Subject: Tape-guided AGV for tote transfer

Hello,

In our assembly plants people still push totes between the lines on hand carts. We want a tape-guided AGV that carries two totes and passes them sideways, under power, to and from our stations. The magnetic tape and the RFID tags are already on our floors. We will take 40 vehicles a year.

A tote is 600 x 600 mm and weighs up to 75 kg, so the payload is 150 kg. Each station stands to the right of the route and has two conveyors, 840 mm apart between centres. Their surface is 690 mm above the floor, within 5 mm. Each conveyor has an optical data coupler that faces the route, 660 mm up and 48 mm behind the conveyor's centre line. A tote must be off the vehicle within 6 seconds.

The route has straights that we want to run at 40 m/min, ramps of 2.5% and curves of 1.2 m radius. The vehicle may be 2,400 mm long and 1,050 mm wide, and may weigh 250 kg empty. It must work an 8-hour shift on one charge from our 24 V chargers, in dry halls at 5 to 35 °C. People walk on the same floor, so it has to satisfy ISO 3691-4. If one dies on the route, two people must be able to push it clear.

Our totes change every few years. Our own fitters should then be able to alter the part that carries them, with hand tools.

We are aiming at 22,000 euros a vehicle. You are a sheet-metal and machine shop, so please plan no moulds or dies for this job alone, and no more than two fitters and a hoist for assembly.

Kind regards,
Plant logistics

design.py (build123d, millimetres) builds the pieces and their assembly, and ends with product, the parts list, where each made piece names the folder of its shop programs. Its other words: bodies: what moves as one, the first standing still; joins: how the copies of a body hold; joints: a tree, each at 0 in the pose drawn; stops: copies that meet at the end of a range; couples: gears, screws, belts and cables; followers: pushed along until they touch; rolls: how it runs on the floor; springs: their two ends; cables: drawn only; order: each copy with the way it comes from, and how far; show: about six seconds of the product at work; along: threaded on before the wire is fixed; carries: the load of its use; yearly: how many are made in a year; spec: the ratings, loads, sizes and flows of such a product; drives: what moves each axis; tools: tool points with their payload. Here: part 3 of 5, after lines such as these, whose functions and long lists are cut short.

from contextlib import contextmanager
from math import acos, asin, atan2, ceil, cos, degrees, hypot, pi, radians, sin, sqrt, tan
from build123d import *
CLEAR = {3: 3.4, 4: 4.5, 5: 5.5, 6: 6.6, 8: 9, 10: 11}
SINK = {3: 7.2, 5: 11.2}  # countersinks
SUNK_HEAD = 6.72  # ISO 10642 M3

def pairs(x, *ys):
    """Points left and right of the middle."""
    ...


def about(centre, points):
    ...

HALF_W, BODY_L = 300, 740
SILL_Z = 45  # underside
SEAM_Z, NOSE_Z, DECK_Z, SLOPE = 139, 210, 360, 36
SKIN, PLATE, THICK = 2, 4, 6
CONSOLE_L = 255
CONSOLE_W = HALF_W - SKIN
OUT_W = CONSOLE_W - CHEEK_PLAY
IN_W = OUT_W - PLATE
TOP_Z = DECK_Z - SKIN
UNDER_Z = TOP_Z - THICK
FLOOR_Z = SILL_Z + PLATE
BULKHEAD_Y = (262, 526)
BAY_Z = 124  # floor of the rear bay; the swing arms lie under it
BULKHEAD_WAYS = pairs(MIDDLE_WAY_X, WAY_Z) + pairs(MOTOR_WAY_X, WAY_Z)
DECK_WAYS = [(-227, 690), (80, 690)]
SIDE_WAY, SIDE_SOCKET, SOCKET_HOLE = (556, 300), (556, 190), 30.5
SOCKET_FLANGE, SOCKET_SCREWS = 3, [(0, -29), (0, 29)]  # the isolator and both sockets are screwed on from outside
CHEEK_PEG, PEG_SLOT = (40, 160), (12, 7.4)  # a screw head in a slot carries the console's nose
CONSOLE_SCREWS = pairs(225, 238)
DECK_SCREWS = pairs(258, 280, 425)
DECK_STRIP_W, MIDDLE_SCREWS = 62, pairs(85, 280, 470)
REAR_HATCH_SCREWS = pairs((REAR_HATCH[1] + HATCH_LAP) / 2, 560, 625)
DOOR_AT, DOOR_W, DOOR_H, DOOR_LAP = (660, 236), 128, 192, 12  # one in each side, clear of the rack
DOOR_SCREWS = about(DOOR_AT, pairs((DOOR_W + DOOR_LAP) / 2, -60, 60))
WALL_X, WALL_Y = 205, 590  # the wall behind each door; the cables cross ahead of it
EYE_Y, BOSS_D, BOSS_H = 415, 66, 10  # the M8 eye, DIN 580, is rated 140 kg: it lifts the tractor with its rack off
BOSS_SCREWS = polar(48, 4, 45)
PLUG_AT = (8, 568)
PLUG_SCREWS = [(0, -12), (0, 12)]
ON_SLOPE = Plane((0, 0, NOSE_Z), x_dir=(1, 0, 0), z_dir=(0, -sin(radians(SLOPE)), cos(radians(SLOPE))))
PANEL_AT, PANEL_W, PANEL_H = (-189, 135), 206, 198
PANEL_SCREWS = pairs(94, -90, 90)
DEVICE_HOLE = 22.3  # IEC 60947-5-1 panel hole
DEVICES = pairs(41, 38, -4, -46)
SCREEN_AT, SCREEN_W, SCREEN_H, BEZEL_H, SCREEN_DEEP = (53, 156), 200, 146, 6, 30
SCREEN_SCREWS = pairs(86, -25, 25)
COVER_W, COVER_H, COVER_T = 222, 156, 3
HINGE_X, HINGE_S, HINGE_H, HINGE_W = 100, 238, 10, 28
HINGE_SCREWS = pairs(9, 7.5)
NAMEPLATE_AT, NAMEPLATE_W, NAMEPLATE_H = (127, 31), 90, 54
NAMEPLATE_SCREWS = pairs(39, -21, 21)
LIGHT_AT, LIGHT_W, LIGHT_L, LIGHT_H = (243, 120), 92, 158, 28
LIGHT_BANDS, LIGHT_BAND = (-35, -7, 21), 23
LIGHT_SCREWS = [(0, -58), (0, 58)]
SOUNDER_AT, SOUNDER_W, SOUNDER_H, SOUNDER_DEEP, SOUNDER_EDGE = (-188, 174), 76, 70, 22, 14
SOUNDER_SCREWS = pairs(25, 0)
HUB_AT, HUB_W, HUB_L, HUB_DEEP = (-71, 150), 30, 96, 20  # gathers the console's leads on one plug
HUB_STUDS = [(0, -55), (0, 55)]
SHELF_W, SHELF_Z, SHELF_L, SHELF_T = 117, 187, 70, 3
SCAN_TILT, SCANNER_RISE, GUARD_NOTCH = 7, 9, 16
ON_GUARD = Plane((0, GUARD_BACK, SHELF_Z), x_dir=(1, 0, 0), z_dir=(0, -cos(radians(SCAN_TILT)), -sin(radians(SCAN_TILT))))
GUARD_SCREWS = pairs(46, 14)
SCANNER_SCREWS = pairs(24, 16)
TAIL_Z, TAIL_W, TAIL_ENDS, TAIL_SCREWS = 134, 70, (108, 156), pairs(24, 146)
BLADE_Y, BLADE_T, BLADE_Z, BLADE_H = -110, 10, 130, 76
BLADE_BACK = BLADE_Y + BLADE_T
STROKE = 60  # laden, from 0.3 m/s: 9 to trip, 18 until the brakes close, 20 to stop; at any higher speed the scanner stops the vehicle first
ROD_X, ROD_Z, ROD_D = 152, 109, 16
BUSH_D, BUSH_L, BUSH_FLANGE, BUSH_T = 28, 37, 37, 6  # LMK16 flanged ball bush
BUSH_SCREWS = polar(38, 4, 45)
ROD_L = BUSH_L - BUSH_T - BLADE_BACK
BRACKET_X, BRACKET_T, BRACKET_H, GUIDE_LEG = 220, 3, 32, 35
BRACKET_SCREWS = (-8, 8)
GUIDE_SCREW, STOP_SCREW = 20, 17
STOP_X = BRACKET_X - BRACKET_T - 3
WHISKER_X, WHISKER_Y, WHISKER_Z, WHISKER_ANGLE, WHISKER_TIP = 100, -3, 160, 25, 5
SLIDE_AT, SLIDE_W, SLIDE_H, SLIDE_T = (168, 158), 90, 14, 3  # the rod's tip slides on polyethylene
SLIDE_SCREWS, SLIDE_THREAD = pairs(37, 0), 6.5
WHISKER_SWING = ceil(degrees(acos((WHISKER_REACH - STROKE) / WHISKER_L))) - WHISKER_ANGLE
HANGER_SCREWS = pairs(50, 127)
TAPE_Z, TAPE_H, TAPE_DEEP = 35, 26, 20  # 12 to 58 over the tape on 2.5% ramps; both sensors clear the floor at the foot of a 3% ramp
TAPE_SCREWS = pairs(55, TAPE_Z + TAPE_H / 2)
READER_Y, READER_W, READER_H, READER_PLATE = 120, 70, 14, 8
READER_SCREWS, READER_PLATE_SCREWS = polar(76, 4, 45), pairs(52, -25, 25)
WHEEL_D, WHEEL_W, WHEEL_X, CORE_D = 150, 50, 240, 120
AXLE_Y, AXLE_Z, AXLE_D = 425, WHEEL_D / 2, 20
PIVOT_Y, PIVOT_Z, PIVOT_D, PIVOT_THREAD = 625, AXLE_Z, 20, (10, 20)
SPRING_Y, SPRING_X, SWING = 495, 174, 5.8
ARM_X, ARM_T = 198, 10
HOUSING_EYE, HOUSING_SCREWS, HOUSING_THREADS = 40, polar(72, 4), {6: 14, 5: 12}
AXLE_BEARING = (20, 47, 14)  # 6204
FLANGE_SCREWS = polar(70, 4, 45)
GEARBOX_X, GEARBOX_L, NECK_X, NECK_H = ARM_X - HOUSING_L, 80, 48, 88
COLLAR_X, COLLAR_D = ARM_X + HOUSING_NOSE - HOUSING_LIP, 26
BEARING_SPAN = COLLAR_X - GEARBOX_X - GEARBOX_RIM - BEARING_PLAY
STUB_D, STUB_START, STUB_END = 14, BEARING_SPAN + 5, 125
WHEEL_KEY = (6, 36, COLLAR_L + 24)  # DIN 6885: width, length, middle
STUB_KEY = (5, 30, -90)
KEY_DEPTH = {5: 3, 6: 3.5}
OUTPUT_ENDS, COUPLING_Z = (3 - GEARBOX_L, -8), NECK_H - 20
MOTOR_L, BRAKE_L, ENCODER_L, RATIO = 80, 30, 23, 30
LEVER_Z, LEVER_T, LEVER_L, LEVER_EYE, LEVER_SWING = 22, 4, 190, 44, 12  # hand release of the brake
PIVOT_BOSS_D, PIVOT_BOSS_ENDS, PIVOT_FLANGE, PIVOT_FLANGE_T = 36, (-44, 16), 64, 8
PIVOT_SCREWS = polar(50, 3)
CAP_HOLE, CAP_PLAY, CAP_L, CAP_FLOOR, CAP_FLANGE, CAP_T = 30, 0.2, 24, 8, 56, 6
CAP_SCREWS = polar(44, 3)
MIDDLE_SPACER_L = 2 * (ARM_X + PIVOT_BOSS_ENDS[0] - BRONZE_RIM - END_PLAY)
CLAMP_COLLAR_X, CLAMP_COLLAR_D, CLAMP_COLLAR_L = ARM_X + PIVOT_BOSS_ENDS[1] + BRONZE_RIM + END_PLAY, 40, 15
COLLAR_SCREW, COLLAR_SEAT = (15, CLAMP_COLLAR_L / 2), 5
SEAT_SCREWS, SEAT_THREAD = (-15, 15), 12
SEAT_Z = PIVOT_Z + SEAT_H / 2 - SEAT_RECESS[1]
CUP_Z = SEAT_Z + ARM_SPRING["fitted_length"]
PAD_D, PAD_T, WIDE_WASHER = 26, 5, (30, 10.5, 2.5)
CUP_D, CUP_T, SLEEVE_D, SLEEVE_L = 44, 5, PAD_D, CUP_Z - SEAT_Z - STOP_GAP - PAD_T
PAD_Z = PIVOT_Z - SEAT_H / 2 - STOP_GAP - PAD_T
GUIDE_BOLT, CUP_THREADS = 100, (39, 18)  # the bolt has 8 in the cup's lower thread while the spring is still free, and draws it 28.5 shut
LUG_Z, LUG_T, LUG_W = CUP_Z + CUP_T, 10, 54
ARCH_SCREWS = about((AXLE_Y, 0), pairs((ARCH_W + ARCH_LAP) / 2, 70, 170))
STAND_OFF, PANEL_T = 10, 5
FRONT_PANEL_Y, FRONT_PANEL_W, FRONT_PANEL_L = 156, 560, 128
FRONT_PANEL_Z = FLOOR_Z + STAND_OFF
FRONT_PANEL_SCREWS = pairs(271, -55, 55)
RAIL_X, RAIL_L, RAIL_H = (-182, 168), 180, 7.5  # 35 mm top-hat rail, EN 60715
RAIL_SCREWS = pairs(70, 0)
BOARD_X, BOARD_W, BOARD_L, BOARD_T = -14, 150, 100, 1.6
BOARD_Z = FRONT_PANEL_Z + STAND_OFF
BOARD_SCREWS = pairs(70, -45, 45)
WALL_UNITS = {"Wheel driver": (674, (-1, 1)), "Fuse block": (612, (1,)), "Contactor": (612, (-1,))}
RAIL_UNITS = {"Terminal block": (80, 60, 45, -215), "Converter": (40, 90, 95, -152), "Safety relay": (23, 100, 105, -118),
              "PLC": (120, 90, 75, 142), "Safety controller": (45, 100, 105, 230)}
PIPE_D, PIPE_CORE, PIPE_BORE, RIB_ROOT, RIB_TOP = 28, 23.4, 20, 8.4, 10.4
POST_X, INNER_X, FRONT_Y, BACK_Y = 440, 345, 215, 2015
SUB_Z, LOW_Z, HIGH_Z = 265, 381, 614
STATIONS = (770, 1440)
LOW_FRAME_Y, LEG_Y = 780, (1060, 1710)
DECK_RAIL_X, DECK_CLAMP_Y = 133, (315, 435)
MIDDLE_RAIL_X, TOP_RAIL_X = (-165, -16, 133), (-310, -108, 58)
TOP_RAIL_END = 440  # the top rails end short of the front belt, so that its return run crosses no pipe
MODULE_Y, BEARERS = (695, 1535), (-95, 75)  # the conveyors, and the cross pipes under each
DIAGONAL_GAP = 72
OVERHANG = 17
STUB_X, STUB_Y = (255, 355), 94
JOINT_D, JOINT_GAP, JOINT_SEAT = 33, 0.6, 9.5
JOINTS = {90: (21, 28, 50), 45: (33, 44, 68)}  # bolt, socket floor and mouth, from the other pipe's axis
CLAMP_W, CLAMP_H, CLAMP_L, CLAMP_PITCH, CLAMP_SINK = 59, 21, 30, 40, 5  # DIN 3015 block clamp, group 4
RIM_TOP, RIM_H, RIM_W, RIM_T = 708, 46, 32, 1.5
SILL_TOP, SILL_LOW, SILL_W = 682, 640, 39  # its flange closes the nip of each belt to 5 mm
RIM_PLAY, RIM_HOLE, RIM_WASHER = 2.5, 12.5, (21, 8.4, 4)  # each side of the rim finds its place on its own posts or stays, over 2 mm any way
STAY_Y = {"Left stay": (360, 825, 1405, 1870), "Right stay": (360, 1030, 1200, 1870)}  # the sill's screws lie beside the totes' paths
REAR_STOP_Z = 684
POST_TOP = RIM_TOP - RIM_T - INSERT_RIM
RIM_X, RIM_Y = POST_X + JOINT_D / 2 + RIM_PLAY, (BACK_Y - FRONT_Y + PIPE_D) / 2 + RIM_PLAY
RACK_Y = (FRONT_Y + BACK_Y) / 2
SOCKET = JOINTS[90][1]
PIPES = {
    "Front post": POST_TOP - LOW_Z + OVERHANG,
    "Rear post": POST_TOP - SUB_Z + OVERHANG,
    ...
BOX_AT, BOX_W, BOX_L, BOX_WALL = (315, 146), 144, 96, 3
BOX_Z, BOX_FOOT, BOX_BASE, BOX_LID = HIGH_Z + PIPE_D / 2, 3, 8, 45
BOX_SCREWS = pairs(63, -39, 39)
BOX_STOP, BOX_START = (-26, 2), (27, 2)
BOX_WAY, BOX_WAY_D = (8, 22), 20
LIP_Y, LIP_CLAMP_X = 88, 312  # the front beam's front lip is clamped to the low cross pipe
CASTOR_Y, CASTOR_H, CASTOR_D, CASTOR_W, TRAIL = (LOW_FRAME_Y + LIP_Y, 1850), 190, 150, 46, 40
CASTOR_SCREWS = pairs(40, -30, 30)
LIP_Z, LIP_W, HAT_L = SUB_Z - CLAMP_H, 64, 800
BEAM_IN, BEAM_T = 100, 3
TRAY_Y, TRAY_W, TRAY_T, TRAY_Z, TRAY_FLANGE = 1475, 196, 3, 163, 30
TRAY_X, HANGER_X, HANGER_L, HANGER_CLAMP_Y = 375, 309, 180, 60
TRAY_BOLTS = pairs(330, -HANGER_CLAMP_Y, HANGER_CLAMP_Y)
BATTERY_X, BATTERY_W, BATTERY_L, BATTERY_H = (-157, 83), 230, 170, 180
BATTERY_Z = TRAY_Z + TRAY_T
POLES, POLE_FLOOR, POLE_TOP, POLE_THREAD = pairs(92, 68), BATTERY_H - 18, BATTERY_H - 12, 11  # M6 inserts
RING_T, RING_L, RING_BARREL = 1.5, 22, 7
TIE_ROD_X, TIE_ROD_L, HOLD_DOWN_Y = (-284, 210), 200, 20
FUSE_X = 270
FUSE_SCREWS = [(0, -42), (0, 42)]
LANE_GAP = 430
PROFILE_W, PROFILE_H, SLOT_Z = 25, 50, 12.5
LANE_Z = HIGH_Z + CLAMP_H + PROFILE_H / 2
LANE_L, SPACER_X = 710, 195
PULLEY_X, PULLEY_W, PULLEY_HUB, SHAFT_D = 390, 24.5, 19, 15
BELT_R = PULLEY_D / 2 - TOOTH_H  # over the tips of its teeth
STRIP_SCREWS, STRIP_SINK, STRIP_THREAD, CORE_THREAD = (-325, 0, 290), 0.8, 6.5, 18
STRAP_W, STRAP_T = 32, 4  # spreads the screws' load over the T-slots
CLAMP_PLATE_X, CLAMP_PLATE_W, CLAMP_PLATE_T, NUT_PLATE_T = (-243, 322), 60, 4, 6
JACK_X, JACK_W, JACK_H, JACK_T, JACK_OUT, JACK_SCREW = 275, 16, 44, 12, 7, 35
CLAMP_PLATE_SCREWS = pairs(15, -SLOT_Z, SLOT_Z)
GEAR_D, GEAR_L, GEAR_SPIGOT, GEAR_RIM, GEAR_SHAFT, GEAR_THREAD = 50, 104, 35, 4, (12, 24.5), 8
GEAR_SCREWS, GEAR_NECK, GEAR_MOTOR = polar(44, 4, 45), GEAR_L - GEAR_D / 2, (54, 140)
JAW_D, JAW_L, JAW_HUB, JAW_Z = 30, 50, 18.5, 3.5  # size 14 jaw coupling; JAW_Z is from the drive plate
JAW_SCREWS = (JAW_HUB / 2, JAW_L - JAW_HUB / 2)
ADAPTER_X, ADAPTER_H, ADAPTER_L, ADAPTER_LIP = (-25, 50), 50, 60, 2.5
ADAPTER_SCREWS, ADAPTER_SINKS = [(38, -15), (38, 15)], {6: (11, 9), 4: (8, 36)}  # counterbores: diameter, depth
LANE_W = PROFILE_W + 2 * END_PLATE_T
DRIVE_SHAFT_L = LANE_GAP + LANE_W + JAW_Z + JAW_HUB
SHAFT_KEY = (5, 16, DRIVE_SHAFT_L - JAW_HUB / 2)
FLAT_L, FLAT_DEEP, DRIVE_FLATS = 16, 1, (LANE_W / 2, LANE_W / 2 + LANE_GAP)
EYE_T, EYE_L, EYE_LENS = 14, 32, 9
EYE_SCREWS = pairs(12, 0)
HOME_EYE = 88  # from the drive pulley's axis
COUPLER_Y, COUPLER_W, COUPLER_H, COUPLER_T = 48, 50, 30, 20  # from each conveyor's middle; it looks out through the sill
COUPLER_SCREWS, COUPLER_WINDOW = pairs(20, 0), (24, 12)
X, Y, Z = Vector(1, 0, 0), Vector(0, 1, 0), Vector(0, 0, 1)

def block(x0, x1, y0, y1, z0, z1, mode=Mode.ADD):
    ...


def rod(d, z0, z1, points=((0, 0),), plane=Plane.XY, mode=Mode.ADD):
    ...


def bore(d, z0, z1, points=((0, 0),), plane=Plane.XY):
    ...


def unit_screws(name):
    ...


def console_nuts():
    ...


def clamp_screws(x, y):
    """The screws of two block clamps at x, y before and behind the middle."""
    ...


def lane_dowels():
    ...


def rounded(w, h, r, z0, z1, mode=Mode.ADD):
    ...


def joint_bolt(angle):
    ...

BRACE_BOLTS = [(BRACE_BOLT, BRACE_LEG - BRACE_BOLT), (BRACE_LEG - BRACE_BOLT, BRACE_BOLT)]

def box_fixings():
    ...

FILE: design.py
def make_box_lid():
    with BuildPart() as part:
        rounded(BOX_W, BOX_L, 5, 0, BOX_LID)
        fillet(part.edges().group_by(Axis.Z)[-1], 3)
        rounded(BOX_W - 2 * BOX_WALL, BOX_L - 2 * BOX_WALL, 2, 0, BOX_LID - BOX_WALL, Mode.SUBTRACT)
        rod(14, 0, BOX_LID - BOX_WALL, BOX_SCREWS)
        bore(CLEAR[4], 0, BOX_LID, BOX_SCREWS)
        bore(8, 8, BOX_LID, BOX_SCREWS)
        bore(DEVICE_HOLE, BOX_LID - BOX_WALL, BOX_LID, [BOX_STOP, BOX_START])
        bore(BOX_WAY_D, -BOX_W / 2, BOX_WALL - BOX_W / 2, [BOX_WAY], Plane.YZ)
        for x in (9 - BOX_W / 2, BOX_W / 2 - 10):
            block(x, x + 1, -BOX_L / 2, 0.6 - BOX_L / 2, 0, BOX_LID, Mode.SUBTRACT)
    return part.part


# ---------------------------------------------------------------- where the copies go, and in which order

PLACES, BODIES, JOINS, STEPS, FASTENERS = {}, {"frame": []}, [], [[]], {}
JOINT_LIST, STOPS, COUPLES, FOLLOWERS, SPRINGS, DRIVES, WHEELS = [], [], [], [], [], [], []
SIDES = (("left", -1), ("right", 1))
SCREW_NAMES = {"ISO4762": "Cap screw", "ISO7380": "Button screw", "ISO10642": "Sunk screw", "ISO4017": "Hex bolt", "ISO4026": "Set screw", "ROD": "Tie rod"}


def at(origin, z=Z, x=None):
    return Location(Plane(origin, x_dir=x, z_dir=z))


def on(place, x=0, y=0, z=0):
    return place * Pos(x, y, z)


def over(place, z=0):
    """The same place, turned over."""
    return place * Pos(0, 0, z) * Rot(180, 0, 0)


def point(place, x=0, y=0, z=0):
    return on(place, x, y, z).position


def numbers(vector):
    return [round(v, 3) for v in Vector(vector)]


def put(piece, place, body="frame"):
    PLACES.setdefault(piece, []).append(place)
    copy = f"{piece}-{len(PLACES[piece])}"
    BODIES.setdefault(body, []).append(copy)
    return copy


def step(copies, way=None, travel=0, **more):
    copies = [copies] if isinstance(copies, str) else list(copies)
    STEPS[-1].append({"put": copies, **({"from": numbers(Vector(way).normalized()), "travel": travel} if way else {}), **more})


def fit(piece, place, travel, body="frame", way=None):
    """Puts one copy on, along its own z unless a way is given."""
    copy = put(piece, place, body)
    step(copy, way or place.z_axis.direction, travel)
    return copy


@contextmanager
def group(name, way=None, travel=0, **more):
    STEPS.append([])
    yield
    steps = STEPS.pop()
    STEPS[-1].append({"group": name, "steps": steps})
    step("@" + name, way, travel, **more)


def join(kind, one, *others):
    JOINS.extend([one, other, kind] for other in others)


def screws(standard, m, length, place, points=((0, 0),), body="frame", travel=0):
    piece = f"{SCREW_NAMES[standard]} M{m}x{length}"
    FASTENERS[piece] = (standard, m, length)
    copies = [put(piece, on(place, *p), body) for p in points]
    step(copies, place.z_axis.direction, travel or length + 5)
    return copies


def nuts(piece, place, points=((0, 0),), travel=20):
    copies = [put(piece, on(place, *p)) for p in points]
    step(copies, place.z_axis.direction, travel)
    return copies


def clinch(sheet, m, place, points):
    join("press", sheet, *nuts(f"Clinch nut M{m}", place, points, 10))


def hinge(name, parent, centre, axis, **more):
    JOINT_LIST.append({"name": name, "type": "hinge", "on": parent, "moves": name, "at": numbers(centre), "axis": numbers(axis), **more})


def bearing(size, place, fixed, turning, travel):
    rings = put(f"Outer ring {size}", place, fixed), put(f"Inner ring {size}", place, turning)
    step(rings, -place.z_axis.direction, travel)
    return rings


def across(x):
    return Location(Plane.YZ.offset(x))


def facing(y):
    """A wall at y whose z points to the front."""
    return Location(Plane.XZ.offset(-y))


def level(z, x=0, y=0):
    return Pos(x, y, z)


def slope(centre, h=0):
    return on(Location(ON_SLOPE), *centre, h)


def weld_chassis():
    """MIG welded in a fixture, then powder coated."""
    top = put("Top plate", level(UNDER_Z))
    step(top)
    left = fit("Side plate", across(-OUT_W), 20, way=-X)
    right = fit("Side plate", across(IN_W), 20)
    join("weld", top, left, right)
    walls = []
    for piece, y in zip(("Bulkhead", "Rear bulkhead"), BULKHEAD_Y):
        walls.append(fit(piece, facing(y + PLATE), 320, way=-Z))
        join("weld", walls[-1], left, right, top)
    for side, place in ((left, at((0, 0, LUG_Z + LUG_T), -Z, -X)), (right, level(LUG_Z))):
        join("weld", fit("Spring lug", place, 220, way=-Z), side, walls[1])
    front = fit("Front plate", facing(THICK), 20)
    join("weld", front, left, right)
    floor = fit("Front floor", level(SILL_Z), 20, way=-Z)
    join("weld", floor, left, right, front, walls[0])
    rear = fit("Rear plate", facing(BODY_L), 20, way=Y)
    join("weld", rear, left, right, top)
    driver_walls = [fit("Driver wall", across(x), 320, way=-Z) for x in (-WALL_X, WALL_X - PLATE)]
    for wall in driver_walls:
        join("weld", wall, top, rear)
    join("weld", fit("Rear floor", level(BAY_Z - PLATE), 90, way=-Z), left, right, rear, walls[1])
    with group("shelf", Z, 20):
        shelf = put("Scanner shelf", level(0))
        step(shelf)
        clinch(shelf, 5, over(level(SHELF_Z - SHELF_T)), [(x, -y) for x, y in GUARD_SCREWS])
    join("weld", shelf, front)
    for wall, y, way in zip(walls, BULKHEAD_Y, (Y, -Y)):
        rings = [put("Wall grommet", at((x, y + PLATE / 2 * (1 + way.Y), z), -way)) for x, z in BULKHEAD_WAYS]
        step(rings, way, 15)
        join("snap", wall, *rings)
    join("snap", right, fit("Wall grommet", at((OUT_W, *SIDE_WAY), -X), 15, way=X))
    for p in DECK_WAYS:
        join("snap", top, fit("Deck grommet", over(level(TOP_Z, *p)), 15, way=Z))


def spring_post(side):
    return level(0, side * SPRING_X, SPRING_Y)

def spring_strut(name, side):
    """Closed in a vice: the guide bolt passes square through the loose seat, takes the cup's thread with the spring free, and draws it down onto
    the sleeve. From then on the spring is captive, on the arm and off it. The pads on the cup and on the washer are the arm's stops."""
    arm, post, head = f"{name} arm", spring_post(side), PAD_Z - WIDE_WASHER[2]
    with group(f"{name} strut", -X * side, 20):
        cup = put("Spring cup", on(post, z=CUP_Z))
        step(cup)
        upper = fit("Stop pad", on(post, z=CUP_Z - SLEEVE_L - PAD_T), 10, way=-Z)
        join("glue", upper, cup)
        spring = fit("Arm spring", on(post, z=SEAT_Z), 100, way=-Z)
        seat = fit("Spring seat", at((side * SPRING_X, SPRING_Y, PIVOT_Z), Z, X * side), 20, arm, -Z)
        with group(f"{name} guide bolt", -Z, 110):
            piece = f"Hex bolt M10x{GUIDE_BOLT}"
            FASTENERS[piece] = ("ISO4017", 10, GUIDE_BOLT)
            step(put(piece, over(post, head)))
            washer = fit("Wide washer M10", on(post, z=head), 110)
            fit("Droop sleeve", on(post, z=PAD_Z), 110)
            lower = fit("Stop pad", on(post, z=PAD_Z), 110)
            join("glue", lower, washer)
    STOPS.extend({"joint": arm, "at": angle, "between": [seat, pad]} for angle, pad in ((SWING, upper), (-SWING, lower)))
    SPRINGS.append({"copy": spring, "from": [arm, numbers(point(post, z=SEAT_Z))], "to": ["frame", numbers(point(post, z=CUP_Z))]})


def drive_unit(name, side):
    """Every screw of a drive unit goes in with medium thread locker."""
    arm, wheel, rotor, release = f"{name} arm", f"{name} wheel", f"{name} rotor", f"{name} brake release"
    out = X * side
    hub = lambda x, clock=Z: at((side * x, AXLE_Y, AXLE_Z), out, clock)
    pivot = lambda x: at((side * x, PIVOT_Y, PIVOT_Z), out, Y)
    face = ARM_X + ARM_T
    step(put("Swing arm", across(ARM_X if side > 0 else -face), arm))
    with group(f"{name} pivot", -out, 30):
        boss = put("Pivot boss", pivot(ARM_X), arm)
        step(boss)
        ends = over(pivot(ARM_X), PIVOT_BOSS_ENDS[0]), on(pivot(ARM_X), z=PIVOT_BOSS_ENDS[1])
        join("press", boss, *[fit("Bronze bush", end, 25, arm) for end in ends])
    screws("ISO4762", 6, 18, pivot(face), PIVOT_SCREWS, arm)
    spring_strut(name, side)
    screws("ISO7380", 6, 20, at((side * face, SPRING_Y, PIVOT_Z), out, Y), [(y, 0) for y in SEAT_SCREWS], arm)

    fit("Bearing housing", hub(ARM_X), 20, arm, -out)
    screws("ISO7380", 6, 20, hub(face), HOUSING_SCREWS, arm)
    with group(f"{name} axle", -out, 130):  # both bearings are pressed on by their inner rings
        axle = put("Axle", hub(COLLAR_X), wheel)
        step(axle)
        outboard = bearing(6204, hub(COLLAR_X - AXLE_BEARING[2]), arm, wheel, 130)
        fit("Bearing spacer", hub(COLLAR_X - BEARING_SPAN + AXLE_BEARING[2]), 120, wheel, -out)
        inboard = bearing(6204, hub(COLLAR_X - BEARING_SPAN), arm, wheel, 85)
        join("press", axle, outboard[1], inboard[1])
        join("snap", fit("Circlip", hub(COLLAR_X - BEARING_SPAN - 1.25), 80, wheel, -out), axle)
    for piece, key, d in (("Key 5x30", STUB_KEY, STUB_D), ("Key 6x36", WHEEL_KEY, AXLE_D)):
        join("press", axle, fit(piece, on(hub(COLLAR_X), d / 2 - KEY_DEPTH[key[0]], 0, key[2]), 10, wheel, Z))
    with group(f"{name} wheel", out, 60):
        core = put("Wheel core", hub(WHEEL_X - WHEEL_W / 2), wheel)
        step(core)
        tyre = fit("Tyre", hub(WHEEL_X - WHEEL_W / 2), 60, wheel)
        join("glue", core, tyre)  # a wheel coater casts the tread onto the primed core
    fit("Wheel washer", hub(WHEEL_X + WHEEL_W / 2), 10, wheel)
    screws("ISO4762", 8, 20, hub(WHEEL_X + WHEEL_W / 2 + PLATE), body=wheel)  # with thread locker; the key carries the torque

    neck = at((side * (GEARBOX_X - NECK_X), AXLE_Y, AXLE_Z), Z, Y)
    gears = put("Gearbox case", hub(GEARBOX_X), arm), put("Gearbox output", hub(GEARBOX_X), wheel), put("Gearbox input", neck, rotor)
    step(gears, -out, 70)
    screws("ISO4762", 5, 18, over(hub(GEARBOX_X), -8), FLANGE_SCREWS, arm)
    motor = on(neck, z=NECK_H)
    servo = (put("Motor case", motor, arm), put("Motor rotor", motor, rotor), put("Motor brake", on(motor, z=MOTOR_L), arm),
             put("Brake lever", at(point(motor, z=MOTOR_L + LEVER_Z), Z, out), release), put("Motor encoder", on(motor, z=MOTOR_L + BRAKE_L), arm))
    step(servo, Z, 40)
    screws("ISO4026", 4, 4, at(point(neck, STUB_D / 2 + 4, 0, COUPLING_Z), Y), body=rotor, travel=30)
    screws("ISO4762", 5, 16, on(motor, z=8), FLANGE_SCREWS, arm)

    # 20 mm each way at the wheel; it droops only where the floor falls away
    hinge(arm, "frame", (side * ARM_X, PIVOT_Y, PIVOT_Z), -X, range=[-SWING, SWING])
    hinge(wheel, arm, (side * WHEEL_X, AXLE_Y, AXLE_Z), X)
    hinge(rotor, arm, motor.position, Z)
    hinge(release, arm, motor.position, Z * side, range=[0, LEVER_SWING], holds_by=[servo[3], servo[2]])
    COUPLES.append({"follows": rotor, "drive": wheel, "ratio": side * RATIO, "between": [gears[2], gears[1]], "unit": True})
    # 0.64 N m rated and 1.6 N m peak at the motor, 30:1, 90% efficient; 3,000 rpm is 47 m/min
    DRIVES.append({"joint": wheel, "by": list(servo[:2]), "rated": 17, "peak": 43, "speed": 600, "brake": True})
    WHEELS.append([wheel, tyre])


def fit_drives():
    """The set goes up between the side plates with 4 mm to spare at each end, and two caps take up its shaft from outside. One screw from above holds each strut."""
    with group("drive set", -Z, 280):
        shaft = put("Pivot shaft", at((CAP_FLOOR - OUT_W, PIVOT_Y, PIVOT_Z), X, Y))
        step(shaft)
        fit("Middle spacer", at((-MIDDLE_SPACER_L / 2, PIVOT_Y, PIVOT_Z), X, Y), 460)
        for name, side in SIDES:
            with group(f"{name} drive", X * side, 160):
                drive_unit(name, side)
            place = at((side * CLAMP_COLLAR_X, PIVOT_Y, PIVOT_Z), X * side, Y)
            join("clamp", shaft, fit("Clamp collar", place, 90))
            screws("ISO4762", 5, 16, place * Location(Plane.XZ.offset(COLLAR_SEAT)), [COLLAR_SCREW])
    for name, side in SIDES:
        outside = at((side * OUT_W, PIVOT_Y, PIVOT_Z), X * side, Y)
        fit("Pivot cap", outside, 35)
        screws("ISO7380", 5, 12, on(outside, z=CAP_T), CAP_SCREWS)
        if side < 0:
            screws("ISO7380", 10, 30, on(outside, z=CAP_T))
    screws("ISO4762", 10, 25, level(LUG_Z + LUG_T), pairs(SPRING_X, SPRING_Y), travel=190)
    join("snap", "Top plate-1", *nuts("Blanking plug", level(TOP_Z), pairs(SPRING_X, SPRING_Y), 15))


def fit_floor_sensors():
    under = level(FLOOR_Z, 0, READER_Y)
    step(put("Reader plate", under), path=[[0, 0, 15], [0, 25, 0], [0, 0, 320]])
    screws("ISO7380", 4, 12, over(under, -PLATE), READER_PLATE_SCREWS)
    fit("Tag reader", under, 15, way=-Z)
    screws("ISO4762", 4, 14, over(under, -6), READER_SCREWS)
    fit("Sensor hanger", facing(0), 15)
    screws("ISO7380", 5, 12, facing(-THICK), HANGER_SCREWS)
    fit("Tape sensor", on(facing(-THICK), 0, TAPE_SCREWS[0][1]), 15)
    screws("ISO4762", 4, 25, facing(-THICK - TAPE_DEEP), TAPE_SCREWS)


def rod_root(side):
    return at((side * ROD_X, BLADE_BACK, ROD_Z), Y, X)


def fit_bumper_guides():
    """Both screws of each rod go in with medium thread locker; a spanner holds the rod by its flats."""
    for _, side in SIDES:
        centre = on(facing(0), side * ROD_X, ROD_Z)
        bush = fit("Ball bush", centre, 45)
        screws("ISO4762", 4, 8, on(centre, z=BUSH_T - 4), BUSH_SCREWS)
        fit("Guide bracket", at((side * BRACKET_X, 0, ROD_Z), -Z * side, X * side), 15, way=-Y)
        screws("ISO4762", 5, 10, on(facing(-BRACKET_T), side * (BRACKET_X + GUIDE_SCREW), ROD_Z), [(0, z) for z in BRACKET_SCREWS])
        fit("Guide rod", rod_root(side), 50, "bumper", -Y)
        washer = fit("Rod washer", on(rod_root(side), z=ROD_L), 10, "bumper")
        screws("ISO4762", 6, 16, on(rod_root(side), z=ROD_L + PLATE), body="bumper")
    STOPS.append({"joint": "bumper", "at": 0, "between": [washer, bush]})


def fit_blade():
    for _, side in SIDES:
        spring = fit("Bumper spring", rod_root(side), 100, way=-Y)
        SPRINGS.append({"copy": spring, "from": ["bumper", numbers(rod_root(side).position)], "to": ["frame", [side * ROD_X, -BUSH_T, ROD_Z]]})
    with group("blade", -Y, 100):
        step(put("Bumper blade", level(0), "bumper"))
        for _, side in SIDES:
            bracket = fit("Stop bracket", at((side * STOP_X, BLADE_BACK, ROD_Z), Z * side, X * side), 15, "bumper", Y)
            screws("ISO4762", 5, 12, at((side * (STOP_X + STOP_SCREW), BLADE_BACK + BRACKET_T, ROD_Z), Y, X), [(0, z) for z in BRACKET_SCREWS], "bumper")
            place = at((side * SLIDE_AT[0], BLADE_BACK, SLIDE_AT[1]), Y, X)
            fit("Slide pad", place, 10, "bumper")
            screws("ISO10642", 3, 8, on(place, z=SLIDE_T - (SINK[3] - SUNK_HEAD) / 2), SLIDE_SCREWS, "bumper")
    screws("ISO4762", 6, 20, facing(BLADE_Y), pairs(ROD_X, ROD_Z), "bumper")
    JOINT_LIST.append({"name": "bumper", "type": "slide", "on": "frame", "moves": "bumper", "at": [ROD_X, 0, ROD_Z], "axis": [0, 1, 0], "range": [0, STROKE]})
    STOPS.append({"joint": "bumper", "at": STROKE, "between": [bracket, "Front plate-1"]})


FRONT_PANEL = level(FRONT_PANEL_Z, 0, FRONT_PANEL_Y)
BOARD = level(BOARD_Z, BOARD_X, FRONT_PANEL_Y)
SCANNER = on(Location(ON_GUARD), 0, SCANNER_RISE, SKIN) * Rot(-90, 0, 0)
TAIL_SCANNER = over(level(TAIL_Z, 0, TRAY_Y - TRAY_W / 2))
RACK_SOCKET = at((-OUT_W, *SIDE_WAY), -X, Y + Z)


def fit_scanner(place, wall):
    """Its back lies on a sheet."""
    step([put("Scanner base", place), put("Scanner hood", place)], -place.y_axis.direction, 70)
    screws("ISO7380", 3, 8, over(place * Location(Plane.XZ), -wall), [(x, -z) for x, z in SCANNER_SCREWS])


def fit_electrics():
    nuts("Panel spacer", on(FRONT_PANEL, z=-STAND_OFF), FRONT_PANEL_SCREWS)
    with group("front panel", Z, 330):
        panel = put("Front panel", FRONT_PANEL)
        step(panel)
        posts = [put("Standoff M3", on(FRONT_PANEL, *p)) for p in about((BOARD_X, 0), BOARD_SCREWS)]
        step(posts, -Z, 15)
        join("press", panel, *posts)
        fit("Navigation board", BOARD, 20)
        screws("ISO7380", 3, 6, on(BOARD, z=BOARD_T), BOARD_SCREWS)
        rails = [fit("DIN rail", on(FRONT_PANEL, x, 0, PANEL_T), 20) for x in RAIL_X]
        for x in RAIL_X:
            screws("ISO7380", 4, 6, on(FRONT_PANEL, x, 0, PANEL_T + 1), RAIL_SCREWS)
        for name, (*_, x) in RAIL_UNITS.items():
            join("snap", fit(name, on(FRONT_PANEL, x, 0, PANEL_T + RAIL_H), 20), rails[x > 0])
    screws("ISO4762", 4, 20, on(FRONT_PANEL, z=PANEL_T), FRONT_PANEL_SCREWS)
    charge, isolator = (at((side * OUT_W, *SIDE_SOCKET), X * side, Y) for _, side in SIDES)
    for piece, outside in (("Charge socket", charge), ("Isolator", isolator), ("Rack socket", RACK_SOCKET)):
        fit(piece, outside, 60)
        screws("ISO7380", 4, 8, at(point(outside, z=SOCKET_FLANGE), outside.z_axis.direction, Y), SOCKET_SCREWS)
    join("press", "Charge socket-1", fit("Socket cap", charge, 15))
    for name, (y, sides) in WALL_UNITS.items():
        for side in sides:
            place = at((side * WALL_X, y, DOOR_AT[1]), X * side, Y)
            fit(name, place, 100)
            screws("ISO7380", 4, 8, on(place, z=3), unit_screws(name))
    with group("scanner", Z, 20):
        step(put("Scanner guard", level(0)))
        fit_scanner(SCANNER, SKIN)
    screws("ISO4762", 5, 8, level(SHELF_Z + SKIN), GUARD_SCREWS)


def panel_device(body, cap, place, wall, turn=0):
    step([put(body, place)] + ([put(cap, place * Rot(0, 0, turn))] if cap else []), place.z_axis.direction, 50)
    fit("Ring nut M22", over(place, -wall), 45)


PANEL_DEVICES = [("Selector body", "Selector knob"), ("Stop body", "Stop head"), ("Green button body", "Green cap"),
                 ("Red button body", "Red cap"), ("Yellow button body", "Yellow cap"), ("Buzzer", None)]
HINGE = slope((SCREEN_AT[0], HINGE_S), HINGE_H)
HUB = over(slope(HUB_AT), -SKIN)
HUB_PLUG = on(HUB, 0, 14 - HUB_L / 2, HUB_DEEP)


def cover_swing():
    """The open cover leans on the rack's lower front pipe."""
    y, z = FRONT_Y - HINGE.position.Y, LOW_Z - HINGE.position.Z
    return round(180 + SLOPE - degrees(atan2(z, y) + asin((PIPE_D / 2 + BEZEL_H + COVER_T - HINGE_H) / hypot(y, z))))


def fit_console():
    """With the blade off, the console's nose lifts and it draws out from under the rack; there its one plug is in reach."""
    normal = ON_SLOPE.z_dir
    with group("console", turn={"at": [0, CONSOLE_L, TOP_Z], "axis": [1, 0, 0], "angle": -7}, path=[[0, -300, 0]]):
        shell = put("Console", level(0))
        step(shell)
        for x, way in ((-HALF_W, -X), (CONSOLE_W, X)):
            join("weld", shell, fit("Cheek", across(x), 20, way=way))  # TIG, ground flush
        for m, points in console_nuts().items():
            clinch(shell, m, over(Location(ON_SLOPE), -SKIN), [(x, -s) for x, s in points])
        join("press", shell, *nuts("Stud M3", on(HUB, z=-SKIN), HUB_STUDS))  # flush heads, under the paint
        step([put("Console hub", HUB), put("Console plug", HUB_PLUG)], -normal, 20)
        nuts("Nut M3", on(HUB, z=3), HUB_STUDS)
        with group("button panel", normal, 60):
            step(put("Button plate", slope(PANEL_AT)))
            for (body, cap), centre in zip(PANEL_DEVICES, DEVICES):
                panel_device(body, cap, on(slope(PANEL_AT, SKIN), *centre), SKIN, -45)
        screws("ISO7380", 4, 6, slope(PANEL_AT, SKIN), PANEL_SCREWS)
        screen = put("Touchscreen", slope(SCREEN_AT)), put("Screen glass", slope(SCREEN_AT))
        step(screen, normal, 50)
        join("glue", *screen)  # bonded by its maker
        for turn in (0, 180):
            fit("Screen clamp", slope(SCREEN_AT) * Rot(0, 0, turn), 40, way=-normal)
        screws("ISO7380", 4, 10, over(slope(SCREEN_AT), -SCREEN_DEEP - SKIN), SCREEN_SCREWS)
        fit("Nameplate", slope(NAMEPLATE_AT), 10)
        screws("ISO7380", 3, 5, slope(NAMEPLATE_AT, 1), NAMEPLATE_SCREWS)
        step([put("Light housing", slope(LIGHT_AT))] + [put("Light lens", on(slope(LIGHT_AT), 0, y)) for y in LIGHT_BANDS], normal, 20)
        screws("ISO7380", 4, 10, over(slope(LIGHT_AT), -SKIN), LIGHT_SCREWS)
        fit("Sounder", on(facing(0), *SOUNDER_AT), 20)
        screws("ISO7380", 4, 10, over(on(facing(0), *SOUNDER_AT), -SKIN), SOUNDER_SCREWS)
        for name, side in SIDES:
            rod_body, centre = f"{name} switch rod", on(facing(0), side * WHISKER_X, WHISKER_Z)
            lean = X * side * sin(radians(WHISKER_ANGLE)) - Y * cos(radians(WHISKER_ANGLE))
            root = (side * WHISKER_X, WHISKER_Y, WHISKER_Z)
            switch = put("Bumper switch", centre), put("Switch rod", at(root, lean, Z), rod_body)
            step(switch, -Y, 50)
            fit("Thin nut M12", over(centre, -SKIN), 45)
            hinge(rod_body, "frame", root, Z * side, range=[0, WHISKER_SWING])
            FOLLOWERS.append({"joint": rod_body, "between": [switch[1], f"Slide pad-{1 + (side > 0)}"], "toward": -1})
        cover = fit("Screen cover", slope(SCREEN_AT, BEZEL_H), 20, "screen cover")
        for _, side in SIDES:
            place = on(HINGE, side * HINGE_X)
            leaves = put("Hinge foot", place), put("Hinge leaf", place, "screen cover")
            step(leaves, normal, 20)
            join("glue", leaves[1], cover)  # solvent cement
            screws("ISO7380", 3, 8, on(place, z=3 - HINGE_H), HINGE_SCREWS)
    screws("ISO7380", 5, 8, level(DECK_Z), CONSOLE_SCREWS)
    for _, side in SIDES:
        screws("ISO4762", 4, 6, at((side * OUT_W, *CHEEK_PEG), X * side))
    hinge("screen cover", "frame", HINGE.position, -X, range=[0, cover_swing()], holds_by="hand")
    STOPS.append({"joint": "screen cover", "at": 0, "between": [cover, "Touchscreen-1"]})


def fit_deck():
    fit("Eye boss", level(TOP_Z, 0, EYE_Y), 20)
    screws("ISO10642", 5, 16, level(TOP_Z + BOSS_H, 0, EYE_Y), BOSS_SCREWS)
    fit("Eye bolt", level(TOP_Z + BOSS_H, 0, EYE_Y), 25)
    fit("Deck sheet", level(TOP_Z), 60)
    for place in (level(DECK_Z) * Rot(0, 180, 0), level(TOP_Z)):
        fit("Deck hatch", place, 20, way=Z)
    screws("ISO7380", 5, 8, level(DECK_Z), DECK_SCREWS + MIDDLE_SCREWS)
    with group("rear hatch", Z, 20):
        hatch = put("Rear hatch", level(TOP_Z))
        step(hatch)
        clinch(hatch, 3, over(level(TOP_Z, *PLUG_AT)), PLUG_SCREWS)
        socket = fit("Battery socket", level(DECK_Z, *PLUG_AT), 20)
        screws("ISO7380", 3, 8, level(DECK_Z + 3, *PLUG_AT), PLUG_SCREWS)
    screws("ISO7380", 4, 8, level(DECK_Z), REAR_HATCH_SCREWS)
    join("snap", fit("Battery plug", level(DECK_Z, *PLUG_AT), 20, way=-X), socket)


def fit_covers():
    for _, side in SIDES:
        for piece, points in (("Wheel cover", ARCH_SCREWS), ("Side door", DOOR_SCREWS)):
            fit(piece, across(OUT_W if side > 0 else -OUT_W - SKIN), 200, way=X * side)
            screws("ISO7380", 4, 6, at((side * (OUT_W + SKIN), 0, 0), X * side, Y), [(y, side * z) for y, z in points])


def joint_end(host, host_way, node, way, cap_side):
    """A joint on the host pipe at node, for a pipe that leaves along way: its angle, place, rib and bolt direction."""
    host_way = host_way if host_way.dot(way) > -0.01 else -host_way
    angle = round(way.get_angle(host_way))
    normal = host_way.cross(way).normalized()
    if angle == 90 and normal.dot(cap_side) < 0:
        host_way, normal = -host_way, -normal
    return dict(host=host, angle=angle, place=at(node, normal, host_way), rib=normal.cross(host_way), normal=normal)


def member(piece, start, end, first, second=None, caps=Z, way_out=(), stopper="End cap"):
    """A pipe between two nodes. first and second are the pipes that it is jointed to, with their directions; caps is the side of the bolt heads.
    The stopper goes into a free end."""
    start, end = Vector(start), Vector(end)
    way = (end - start).normalized()
    ends = [joint_end(*first, start, way, caps)] + ([joint_end(*second, end, -way, caps)] if second else [])
    normal, kind = ends[0]["normal"], "Joint" if ends[0]["angle"] == 90 else "Angle joint"
    early = [e for e in ends if e["normal"].dot(normal) > 0.9]
    for e in early:
        e["base"] = fit(f"{kind} base", e["place"], 20, way=e["rib"] - normal)
    pipe = fit(piece, at(start + way * JOINTS[ends[0]["angle"]][1], way, normal), 30, way=normal)
    for e in ends:
        base = e.get("base") or fit(f"{kind} base", e["place"], 20, way=-e["normal"])
        cap = put(f"{kind} cap", e["place"])
        step(cap, path=[numbers(e["normal"] * 20), *way_out])
        screws("ISO4762", 6, 20, on(e["place"], z=JOINT_SEAT), [joint_bolt(e["angle"])], travel=50 if piece in ("Diagonal", "Inner leg") else 0)
        if "post" in e["host"] or "leg" in e["host"] or piece in STAY_Y:
            join("clamp", e["host"], base, cap)
        if not second or piece == "Deck rail":
            join("clamp", pipe, base, cap)
    if not second:
        join("press", pipe, fit(stopper, at(start + way * (SOCKET + PIPES[piece]), way), 15 if stopper == "End cap" else 30))
    return pipe, way


def corner_brace(corner, way):
    place = at(corner, way.cross(Z), way)
    step(put("Brace base", place), path=[numbers(place.z_axis.direction * -40), numbers(way * 40), [0, 0, 400]])
    fit("Brace cap", place, 20)
    screws("ISO4762", 6, 12, on(place, z=5), BRACE_BOLTS)


def clamp_halves(places, far):
    """The halves of block clamps on the far side from the screw heads, or on the near side."""
    copies = [put("Clamp half", place * Rot(0, 180 * far, 0)) for place in places]
    step(copies, places[0].z_axis.direction * (-1 if far else 1), 20)
    return copies


def close_clamps(places, far_halves, pipes):
    for far, near, pipe in zip(far_halves, clamp_halves(places, False), pipes):
        join("clamp", pipe, far, near)
    for place in places:
        screws("ISO4762", 6, 45, on(place, z=CLAMP_H - CLAMP_SINK), pairs(CLAMP_PITCH / 2, 0))


def build_base():
    """Posts, end pipes, long rails and the low frame. Gives each pipe with its direction."""
    pipes = {}
    for _, s in SIDES:
        for y, piece in ((FRONT_Y, "Front post"), (BACK_Y, "Rear post")):
            pipes["post", s, y] = put(piece, level(POST_TOP - PIPES[piece], s * POST_X, y)), Z
    step(pipe for pipe, _ in pipes.values())  # stood in a jig
    for (_, s, y), (post, _) in list(pipes.items()):
        join("press", post, fit("Tube insert", level(POST_TOP, s * POST_X, y), 30))  # its barbs, 0.4 over the bore, are not drawn
        join("press", post, fit("End cap", over(level((LOW_Z if y == FRONT_Y else SUB_Z) - OVERHANG, s * POST_X, y)), 15))
    for y, heights, out in ((FRONT_Y, (LOW_Z, HIGH_Z), -Y), (BACK_Y, (SUB_Z, LOW_Z, HIGH_Z), Y)):
        for z in heights:
            pipes["cross", y, z] = member("Cross pipe", (-POST_X, y, z), (POST_X, y, z), pipes["post", -1, y], pipes["post", 1, y], out)
    for _, s in SIDES:
        for z in (LOW_Z, HIGH_Z):
            pipes["side", s, z] = member("Long rail", (s * POST_X, FRONT_Y, z), (s * POST_X, BACK_Y, z), pipes["post", s, FRONT_Y], pipes["post", s, BACK_Y], X * s)
    corner_brace((-POST_X, FRONT_Y, LOW_Z), X)
    corner_brace((POST_X, FRONT_Y, LOW_Z), Y)
    for _, s in SIDES:
        pipes["inner", s] = member("Long rail", (s * INNER_X, FRONT_Y, LOW_Z), (s * INNER_X, BACK_Y, LOW_Z), pipes["cross", FRONT_Y, LOW_Z], pipes["cross", BACK_Y, LOW_Z])
    y = LOW_FRAME_Y
    for _, s in SIDES:
        pipes["leg", s] = member("Outer leg", (s * POST_X, y, LOW_Z), (s * POST_X, y, SUB_Z), pipes["side", s, LOW_Z], caps=X * s)
    pipes["cross", y, SUB_Z] = member("Cross pipe", (-POST_X, y, SUB_Z), (POST_X, y, SUB_Z), pipes["leg", -1], pipes["leg", 1], -Y)
    for _, s in SIDES:
        x = s * INNER_X
        pipes["castor", s] = member("Castor rail", (x, y, SUB_Z), (x, BACK_Y, SUB_Z), pipes["cross", y, SUB_Z], pipes["cross", BACK_Y, SUB_Z], -Z)
        for leg in LEG_Y:
            member("Inner leg", (x, leg, SUB_Z), (x, leg, LOW_Z), pipes["castor", s], pipes["inner", s], -X * s)
    return pipes


def build_top(pipes):
    for y in (middle + offset for middle in MODULE_Y for offset in BEARERS):
        pipes["cross", y, HIGH_Z] = member("Cross pipe", (-POST_X, y, HIGH_Z), (POST_X, y, HIGH_Z), pipes["side", -1, HIGH_Z], pipes["side", 1, HIGH_Z])
    for y in STATIONS:
        pipes["cross", y, LOW_Z] = member("Inner cross pipe", (-INNER_X, y, LOW_Z), (INNER_X, y, LOW_Z), pipes["inner", -1], pipes["inner", 1], -Z)
    rise = HIGH_Z - LOW_Z
    for _, s in SIDES:
        low, high, x = pipes["side", s, LOW_Z], pipes["side", s, HIGH_Z], s * POST_X
        for y in STATIONS:
            member("Upright", (s * INNER_X, y, LOW_Z), (s * INNER_X, y, HIGH_Z), pipes["inner", s], pipes["cross", y, HIGH_Z], X * s + Y, [[0, 80, 0], [0, 0, 300]])
            member("Upright", (x, y, LOW_Z), (x, y, HIGH_Z), low, high, X * s)
            for lean in (-1, 1):
                member("Diagonal", (x, y + lean * (DIAGONAL_GAP + rise), LOW_Z), (x, y + lean * DIAGONAL_GAP, HIGH_Z), low, high)
    y = STATIONS[0]
    for _, s in SIDES:
        pipes["deck", s] = member("Deck rail", (s * DECK_RAIL_X, y, LOW_Z), (s * DECK_RAIL_X, FRONT_Y, LOW_Z), pipes["cross", y, LOW_Z],
                                  pipes["cross", FRONT_Y, LOW_Z])
    for x in MIDDLE_RAIL_X:
        pipes["middle", x] = member("Middle rail", (x, y, LOW_Z), (x, STATIONS[1], LOW_Z), pipes["cross", y, LOW_Z], pipes["cross", STATIONS[1], LOW_Z])
    for x in TOP_RAIL_X:
        pipes["top", x] = member("Top rail", (x, FRONT_Y, HIGH_Z), (x, TOP_RAIL_END, HIGH_Z), pipes["cross", FRONT_Y, HIGH_Z])
    for x in STUB_X:
        member("Box stub", (x, FRONT_Y, HIGH_Z), (x, STUB_Y, HIGH_Z), pipes["cross", FRONT_Y, HIGH_Z])
    for (piece, ys), (_, s) in zip(STAY_Y.items(), SIDES):
        for y in ys:
            member(piece, (s * POST_X, y, HIGH_Z), (s * POST_X, y, POST_TOP), pipes["side", s, HIGH_Z], caps=X * s, stopper="Tube insert")


def on_rails(pipes, *ys):
    """Places of block clamps on both castor rails, each with its pipe."""
    return [(level(SUB_Z, side * INNER_X, y), pipes["castor", side][0]) for _, side in SIDES for y in ys]


@contextmanager
def hung_under(name, clamps):
    """Clamps what is built inside under the low frame."""
    places, held = zip(*clamps)
    halves = clamp_halves(places, True)
    with group(name, -Z, 260):
        yield
    close_clamps(places, halves, held)


def fit_castors(pipes):
    front, rear = CASTOR_Y
    crosswise = [(at((side * LIP_CLAMP_X, LOW_FRAME_Y, SUB_Z), Z, Y), pipes["cross", LOW_FRAME_Y, SUB_Z][0]) for _, side in SIDES]
    rows = (("front", front, crosswise + on_rails(pipes, front + LIP_Y)), ("rear", rear, on_rails(pipes, rear - LIP_Y, rear + LIP_Y)))
    for row, y, clamps in rows:
        with hung_under(f"{row} castors", clamps):
            beam = put("Castor beam", level(0, 0, y))
            step(beam)
            for place, _ in clamps:
                clinch(beam, 6, over(place, -CLAMP_H - BEAM_T), pairs(CLAMP_PITCH / 2, 0))
            for name, side in SIDES:
                swivel, wheel, top = f"{row} {name} swivel", f"{row} {name} castor", level(CASTOR_H, side * INNER_X, y)
                axle = (side * INNER_X, y + TRAIL, CASTOR_D / 2)
                parts = put("Castor plate", top), put("Castor fork", top, swivel), put("Castor wheel", at(axle, X), wheel)
                step(parts, -Z, 20)
                screws("ISO4762", 8, 18, on(top, z=BEAM_T), CASTOR_SCREWS)
                for k, (_, way) in enumerate(SIDES):
                    step([put("Lock nut M8", on(over(top, -4), *p)) for p in CASTOR_SCREWS[k::2]], path=[[0, 0, -13], [20 * way, 0, 0], [0, 0, -200]])
                hinge(swivel, "frame", top.position, Z)
                hinge(wheel, swivel, axle, X)
                WHEELS.append([wheel, parts[2]])


TIE_RODS = [(x, 0) for x in TIE_ROD_X]


def fit_tray(pipes):
    with hung_under("tray", on_rails(pipes, TRAY_Y - HANGER_CLAMP_Y, TRAY_Y + HANGER_CLAMP_Y)):
        tray = put("Battery tray", level(0, 0, TRAY_Y))
        step(tray)
        for name, side in SIDES:
            place = at((0, TRAY_Y, 0), Z, X * side)
            with group(f"{name} hanger", Z, 20):
                hanger = put("Tray hanger", place)
                step(hanger)
                clinch(hanger, 6, over(place, LIP_Z - TRAY_T), clamp_screws(INNER_X, HANGER_CLAMP_Y))
                clinch(hanger, 6, on(place, z=BATTERY_Z + TRAY_T), TRAY_BOLTS[1::2])
        screws("ISO4762", 6, 12, over(level(TRAY_Z, 0, TRAY_Y)), TRAY_BOLTS)
        fit("Battery frame", level(BATTERY_Z, 0, TRAY_Y), 90)
        screws("ISO4017", 8, TIE_ROD_L, over(level(TRAY_Z, 0, TRAY_Y + HOLD_DOWN_Y)), TIE_RODS)
        nuts("Nut M8", level(BATTERY_Z + PLATE, 0, TRAY_Y + HOLD_DOWN_Y), TIE_RODS, TIE_ROD_L)
        fit("Fuse box", level(BATTERY_Z + PLATE, FUSE_X, TRAY_Y), 90)
        screws("ISO7380", 4, 10, level(BATTERY_Z + PLATE + 4, FUSE_X, TRAY_Y), FUSE_SCREWS)
        flange = facing(TRAY_Y - TRAY_W / 2)
        with group("tail scanner", -Z, 40):
            step(put("Tail hanger", flange))
            fit_scanner(TAIL_SCANNER, TRAY_T)
        screws("ISO7380", 4, 8, on(flange, z=TRAY_T), TAIL_SCREWS)
    return tray

def fit_batteries():
    """With its terminals off, each lifts out of the frame, slides off to the front, and leaves sideways under the rack."""
    places = [level(BATTERY_Z, x, TRAY_Y) for x in BATTERY_X]
    batteries = [put("Battery", place) for place in places]
    for battery, (_, side) in zip(batteries, SIDES):
        step(battery, path=[[0, 0, 6], [0, -215, 0], [0, 0, -165], [700 * side, 0, 0]])
    top = level(BATTERY_Z + BATTERY_H, 0, TRAY_Y + HOLD_DOWN_Y)
    step(put("Hold-down", top), path=[[0, 0, 80], [0, 600, 0]])
    step([put("Lock nut M8", on(top, *p, PLATE)) for p in TIE_RODS], path=[[0, 0, 80], [0, 600, 0]])
    for battery, place in zip(batteries, places):
        nuts("Ring terminal", on(place, z=POLE_TOP), POLES)
        screws("ISO4762", 6, 10, on(place, z=POLE_TOP + RING_T), POLES)
        join("press", battery, *nuts("Pole boot", on(place, z=POLE_FLOOR), POLES, 25))


def end_plate_group(piece, place, turning):
    with group(f"{piece} {len(PLACES.get(piece, [])) + 1}".lower(), place.z_axis.direction, 20):
        plate = put(piece, place)
        step(plate)
        rings = bearing(6902, place, "frame", turning, 15)
        join("press", plate, rings[0])
    return rings[1]


def conveyor_driver(middle):
    return at((-SPACER_X - PROFILE_W / 2, middle, LANE_Z), -X, Z)


def home_eye(middle):
    return at((HOME_EYE - PULLEY_X, middle + (LANE_GAP - LANE_W) / 2, LANE_Z), -Y, X)


def edge_eye(middle):
    return at((RIM_X, middle, LANE_Z), -X, -Y)


def station_coupler(middle):
    return at((RIM_X, middle + COUPLER_Y, LANE_Z), -X, -Y)


def motor_adapter(middle):
    return at((-PULLEY_X, middle + (LANE_GAP + LANE_W) / 2, LANE_Z), Y, X)


def gearbox_face(middle):
    return over(motor_adapter(middle), ADAPTER_L)


def build_lane(name, idler, y, out):
    """A beam with its strip, dowels, end plates and pulleys. Gives the inner rings that take the drive shaft."""
    beam = fit("Lane beam", level(LANE_Z, 0, y), 20, way=out)
    for _, side in SIDES:
        place = at(Vector(side * SPACER_X, y, LANE_Z) + out * PROFILE_W / 2, out, Z.cross(out))
        fit("Lane strap", place, 10)
        screws("ISO4762", 6, 45, on(place, z=STRAP_T), [(0, -SLOT_Z), (0, SLOT_Z)])
    fit("Wear strip", level(LANE_Z + PROFILE_H / 2, 0, y), 10)
    screws("ISO10642", 3, 8, level(LANE_Z + BELT_R - STRIP_SINK, 0, y), [(x, 0) for x in STRIP_SCREWS])
    join("press", beam, *nuts("Dowel 6x45", on(facing(y + LANE_W / 2), 0, LANE_Z), lane_dowels(), 50))
    seats, wheels = [], []
    for piece, side, body in zip(("Drive plate", "Idler plate"), (-1, 1), (name, idler)):
        x = side * PULLEY_X
        seats.append(end_plate_group(piece, at((x, y - PROFILE_W / 2, LANE_Z), -Y, -X * side), body))
        wheels.append(fit("Pulley", at((x, y, LANE_Z), Y, Z), 20, body))
        seats.append(end_plate_group(piece, at((x, y + PROFILE_W / 2, LANE_Z), Y, -X * side), body))
    join("glue", fit("Idler shaft", at((PULLEY_X, y - LANE_W / 2, LANE_Z), Y, Z), 55, idler), *seats[2:])  # bearing retainer, releasable
    screws("ISO4026", 5, 16, level(LANE_Z + SHAFT_D / 2 - FLAT_DEEP + 16, PULLEY_X, y), body=idler)
    hinge(idler, "frame", (PULLEY_X, y, LANE_Z), Y)
    COUPLES.append({"follows": idler, "drive": name, "between": wheels[::-1], "belt": put("Belt", level(LANE_Z, 0, y))})
    return seats[:2]


def close_lane(y):
    """With the shafts in, the jack screws tension the belt and the end plates are clamped."""
    sides = [at(Vector(JACK_X, y, LANE_Z) + way * PROFILE_W / 2, way, X) for way in (-Y, Y)]
    for place in sides:
        fit("Jack block", place, 10)
    screws("ISO4762", 6, 60, on(sides[0], z=JACK_T), [(0, -SLOT_Z), (0, SLOT_Z)])
    nuts("Nut M6", on(sides[1], z=JACK_T), [(0, -SLOT_Z), (0, SLOT_Z)])
    for place in sides:
        head = CLAMP_PLATE_X[1] - CLAMP_PLATE_W / 2 - JACK_SCREW - JACK_X
        screws("ISO4017", 5, JACK_SCREW, at(point(place, head, 0, JACK_OUT), -X, Z), travel=30)
    for x in CLAMP_PLATE_X:
        fit("Clamp plate", at((x, y - LANE_W / 2, LANE_Z), -Y, X), 10)
        fit("Nut plate", at((x, y + LANE_W / 2, LANE_Z), Y, X), 10)
        screws("ISO4762", 6, 55, at((x, y - LANE_W / 2 - CLAMP_PLATE_T, LANE_Z), -Y, X), CLAMP_PLATE_SCREWS)


def conveyor(name, middle):
    """Its set screws, jack screws and motor screws go in with medium thread locker."""
    lanes = (middle - LANE_GAP / 2, middle + LANE_GAP / 2)
    step([put("Lane spacer", level(LANE_Z, side * SPACER_X, middle)) for _, side in SIDES])
    fit("Conveyor driver", conveyor_driver(middle), 20)
    screws("ISO7380", 4, 8, on(conveyor_driver(middle), z=3), unit_screws("Conveyor driver"))
    rings = [ring for k, (y, out) in enumerate(zip(lanes, (-Y, Y)), 1) for ring in build_lane(name, f"{name} idler {k}", y, out)]
    start = at((-PULLEY_X, lanes[0] - LANE_W / 2, LANE_Z), Y, Z)
    shaft = fit("Drive shaft", start, DRIVE_SHAFT_L, name)
    join("glue", shaft, *rings)  # bearing retainer, releasable
    screws("ISO4026", 5, 16, level(LANE_Z + SHAFT_D / 2 - FLAT_DEEP + 16, -PULLEY_X), [(0, y) for y in lanes], name)
    step([couple["belt"] for couple in COUPLES[-2:]], in_place="wound")  # laid round its pulleys and finger-spliced there
    for y in lanes:
        close_lane(y)
    fit("Photo-eye", home_eye(middle), 20)
    screws("ISO4762", 3, 20, on(home_eye(middle), z=EYE_T), EYE_SCREWS)
    join("press", shaft, fit("Key 5x16", on(start, SHAFT_D / 2 - KEY_DEPTH[5], 0, SHAFT_KEY[2]), 10, name, Z))
    adapter, gearbox = motor_adapter(middle), gearbox_face(middle)
    set_screw = lambda k, shaft_d, length, travel: screws("ISO4026", 4, length, at(point(adapter, 0, shaft_d / 2 + length, JAW_Z + JAW_SCREWS[k]), -Z, X), body=name, travel=travel)
    with group(f"{name} gearmotor", Y, 30):
        motor = put("Conveyor motor", gearbox), put("Conveyor motor output", at(gearbox.position, -Y, Z), name)
        step(motor)
        fit("Jaw coupling", at(point(adapter, z=JAW_Z), Y, Z), 30, name, -Y)
        set_screw(1, GEAR_SHAFT[0], 8, 15)
        fit("Motor adapter", adapter, 70, way=-Y)
        screws("ISO4762", 4, 30, over(adapter, ADAPTER_SINKS[4][1]), GEAR_SCREWS, travel=75)
    screws("ISO4762", 6, 60, on(adapter, z=ADAPTER_L - ADAPTER_SINKS[6][1]), ADAPTER_SCREWS)
    set_screw(0, SHAFT_D, 6, 30)
    hinge(name, "frame", (-PULLEY_X, middle, LANE_Z), Y)
    # 0.29 N m at the motor, 50:1 and 88% efficient, would give 12.8 N m, and the gearbox bears 14; the driver limits it to the belts' 8.5 and 17.
    # 60 rpm is 11 m/min; a 75 kg tote on the nylon-faced teeth asks 5.6 N m, and that friction also holds the belts in travel
    DRIVES.append({"joint": name, "by": list(motor), "rated": 8.5, "peak": 17, "speed": 360, "brake": False})


def fit_conveyors(pipes):
    for name, middle in zip(("front conveyor", "rear conveyor"), MODULE_Y):
        spots = [(side * SPACER_X, middle + offset) for offset in BEARERS for _, side in SIDES]
        places = [at((x, y, HIGH_Z), -Z, Y) for x, y in spots]
        halves = clamp_halves(places, True)
        with group(name, Z, 220):
            conveyor(name, middle)
        close_clamps(places, halves, [pipes["cross", y, HIGH_Z][0] for _, y in spots])


REAR_STOP = at((0, RACK_Y + RIM_Y + RIM_T, REAR_STOP_Z), Y, X)


def fit_rim():
    """Four angles, each screwed to its own posts or stays, so that a new rack length needs only two new long sides."""
    fit("Left rim", at((-RIM_X, RACK_Y, 0), Z, -Y), 80)
    with group("sill", Z, 80):
        step(put("Right rim", at((RIM_X, RACK_Y, 0), Z, Y)))
        for middle in MODULE_Y:
            fit("Photo-eye", edge_eye(middle), 30)
            screws("ISO7380", 3, 20, over(edge_eye(middle), -RIM_T), EYE_SCREWS)
            nuts("Nut M3", on(edge_eye(middle), z=EYE_T), EYE_SCREWS)
            fit("Optical coupler", station_coupler(middle), 30)
            screws("ISO7380", 3, 25, over(station_coupler(middle), -RIM_T), COUPLER_SCREWS)
            nuts("Nut M3", on(station_coupler(middle), z=COUPLER_T), COUPLER_SCREWS)
    fit("End rim", at(Y * (RACK_Y - RIM_Y), Z, X), 80)
    with group("rear rim", Z, 80):
        step(put("Rear rim", at(Y * (RACK_Y + RIM_Y), Z, -X)))
        panel_device("Box stop body", "Box stop head", REAR_STOP, RIM_T)  # the same stop button as on the box
    high = pairs(POST_X, FRONT_Y, BACK_Y) + [(-POST_X, y) for y in STAY_Y["Left stay"]]
    for top, points in ((RIM_TOP, high), (SILL_TOP, [(POST_X, y) for y in STAY_Y["Right stay"]])):
        nuts("Thick washer M8", level(top), points)
        screws("ISO7380", 8, 20, level(top + RIM_WASHER[2]), points)


BOX = level(BOX_Z, *BOX_AT)
BOX_TOP = BOX_FOOT + BOX_BASE + BOX_LID
BOX_GROMMET = at(point(BOX, -BOX_W / 2, BOX_WAY[0], BOX_FOOT + BOX_BASE + BOX_WAY[1]), X, Y)


def fit_button_box():
    fit("Box base", BOX, 20)
    screws("ISO7380", 4, 12, on(BOX, z=BOX_FOOT + BOX_WALL), box_fixings())
    with group("box lid", Z, 60):
        lid = put("Box lid", on(BOX, z=BOX_FOOT + BOX_BASE))
        step(lid)
        panel_device("Box stop body", "Box stop head", on(BOX, *BOX_STOP, BOX_TOP), BOX_WALL)
        panel_device("Box button body", "Box green cap", on(BOX, *BOX_START, BOX_TOP), BOX_WALL)
        join("snap", lid, fit("Box grommet", BOX_GROMMET, 15, way=-X))
    screws("ISO4762", 4, 16, on(BOX, z=BOX_FOOT + BOX_BASE + 8), BOX_SCREWS)
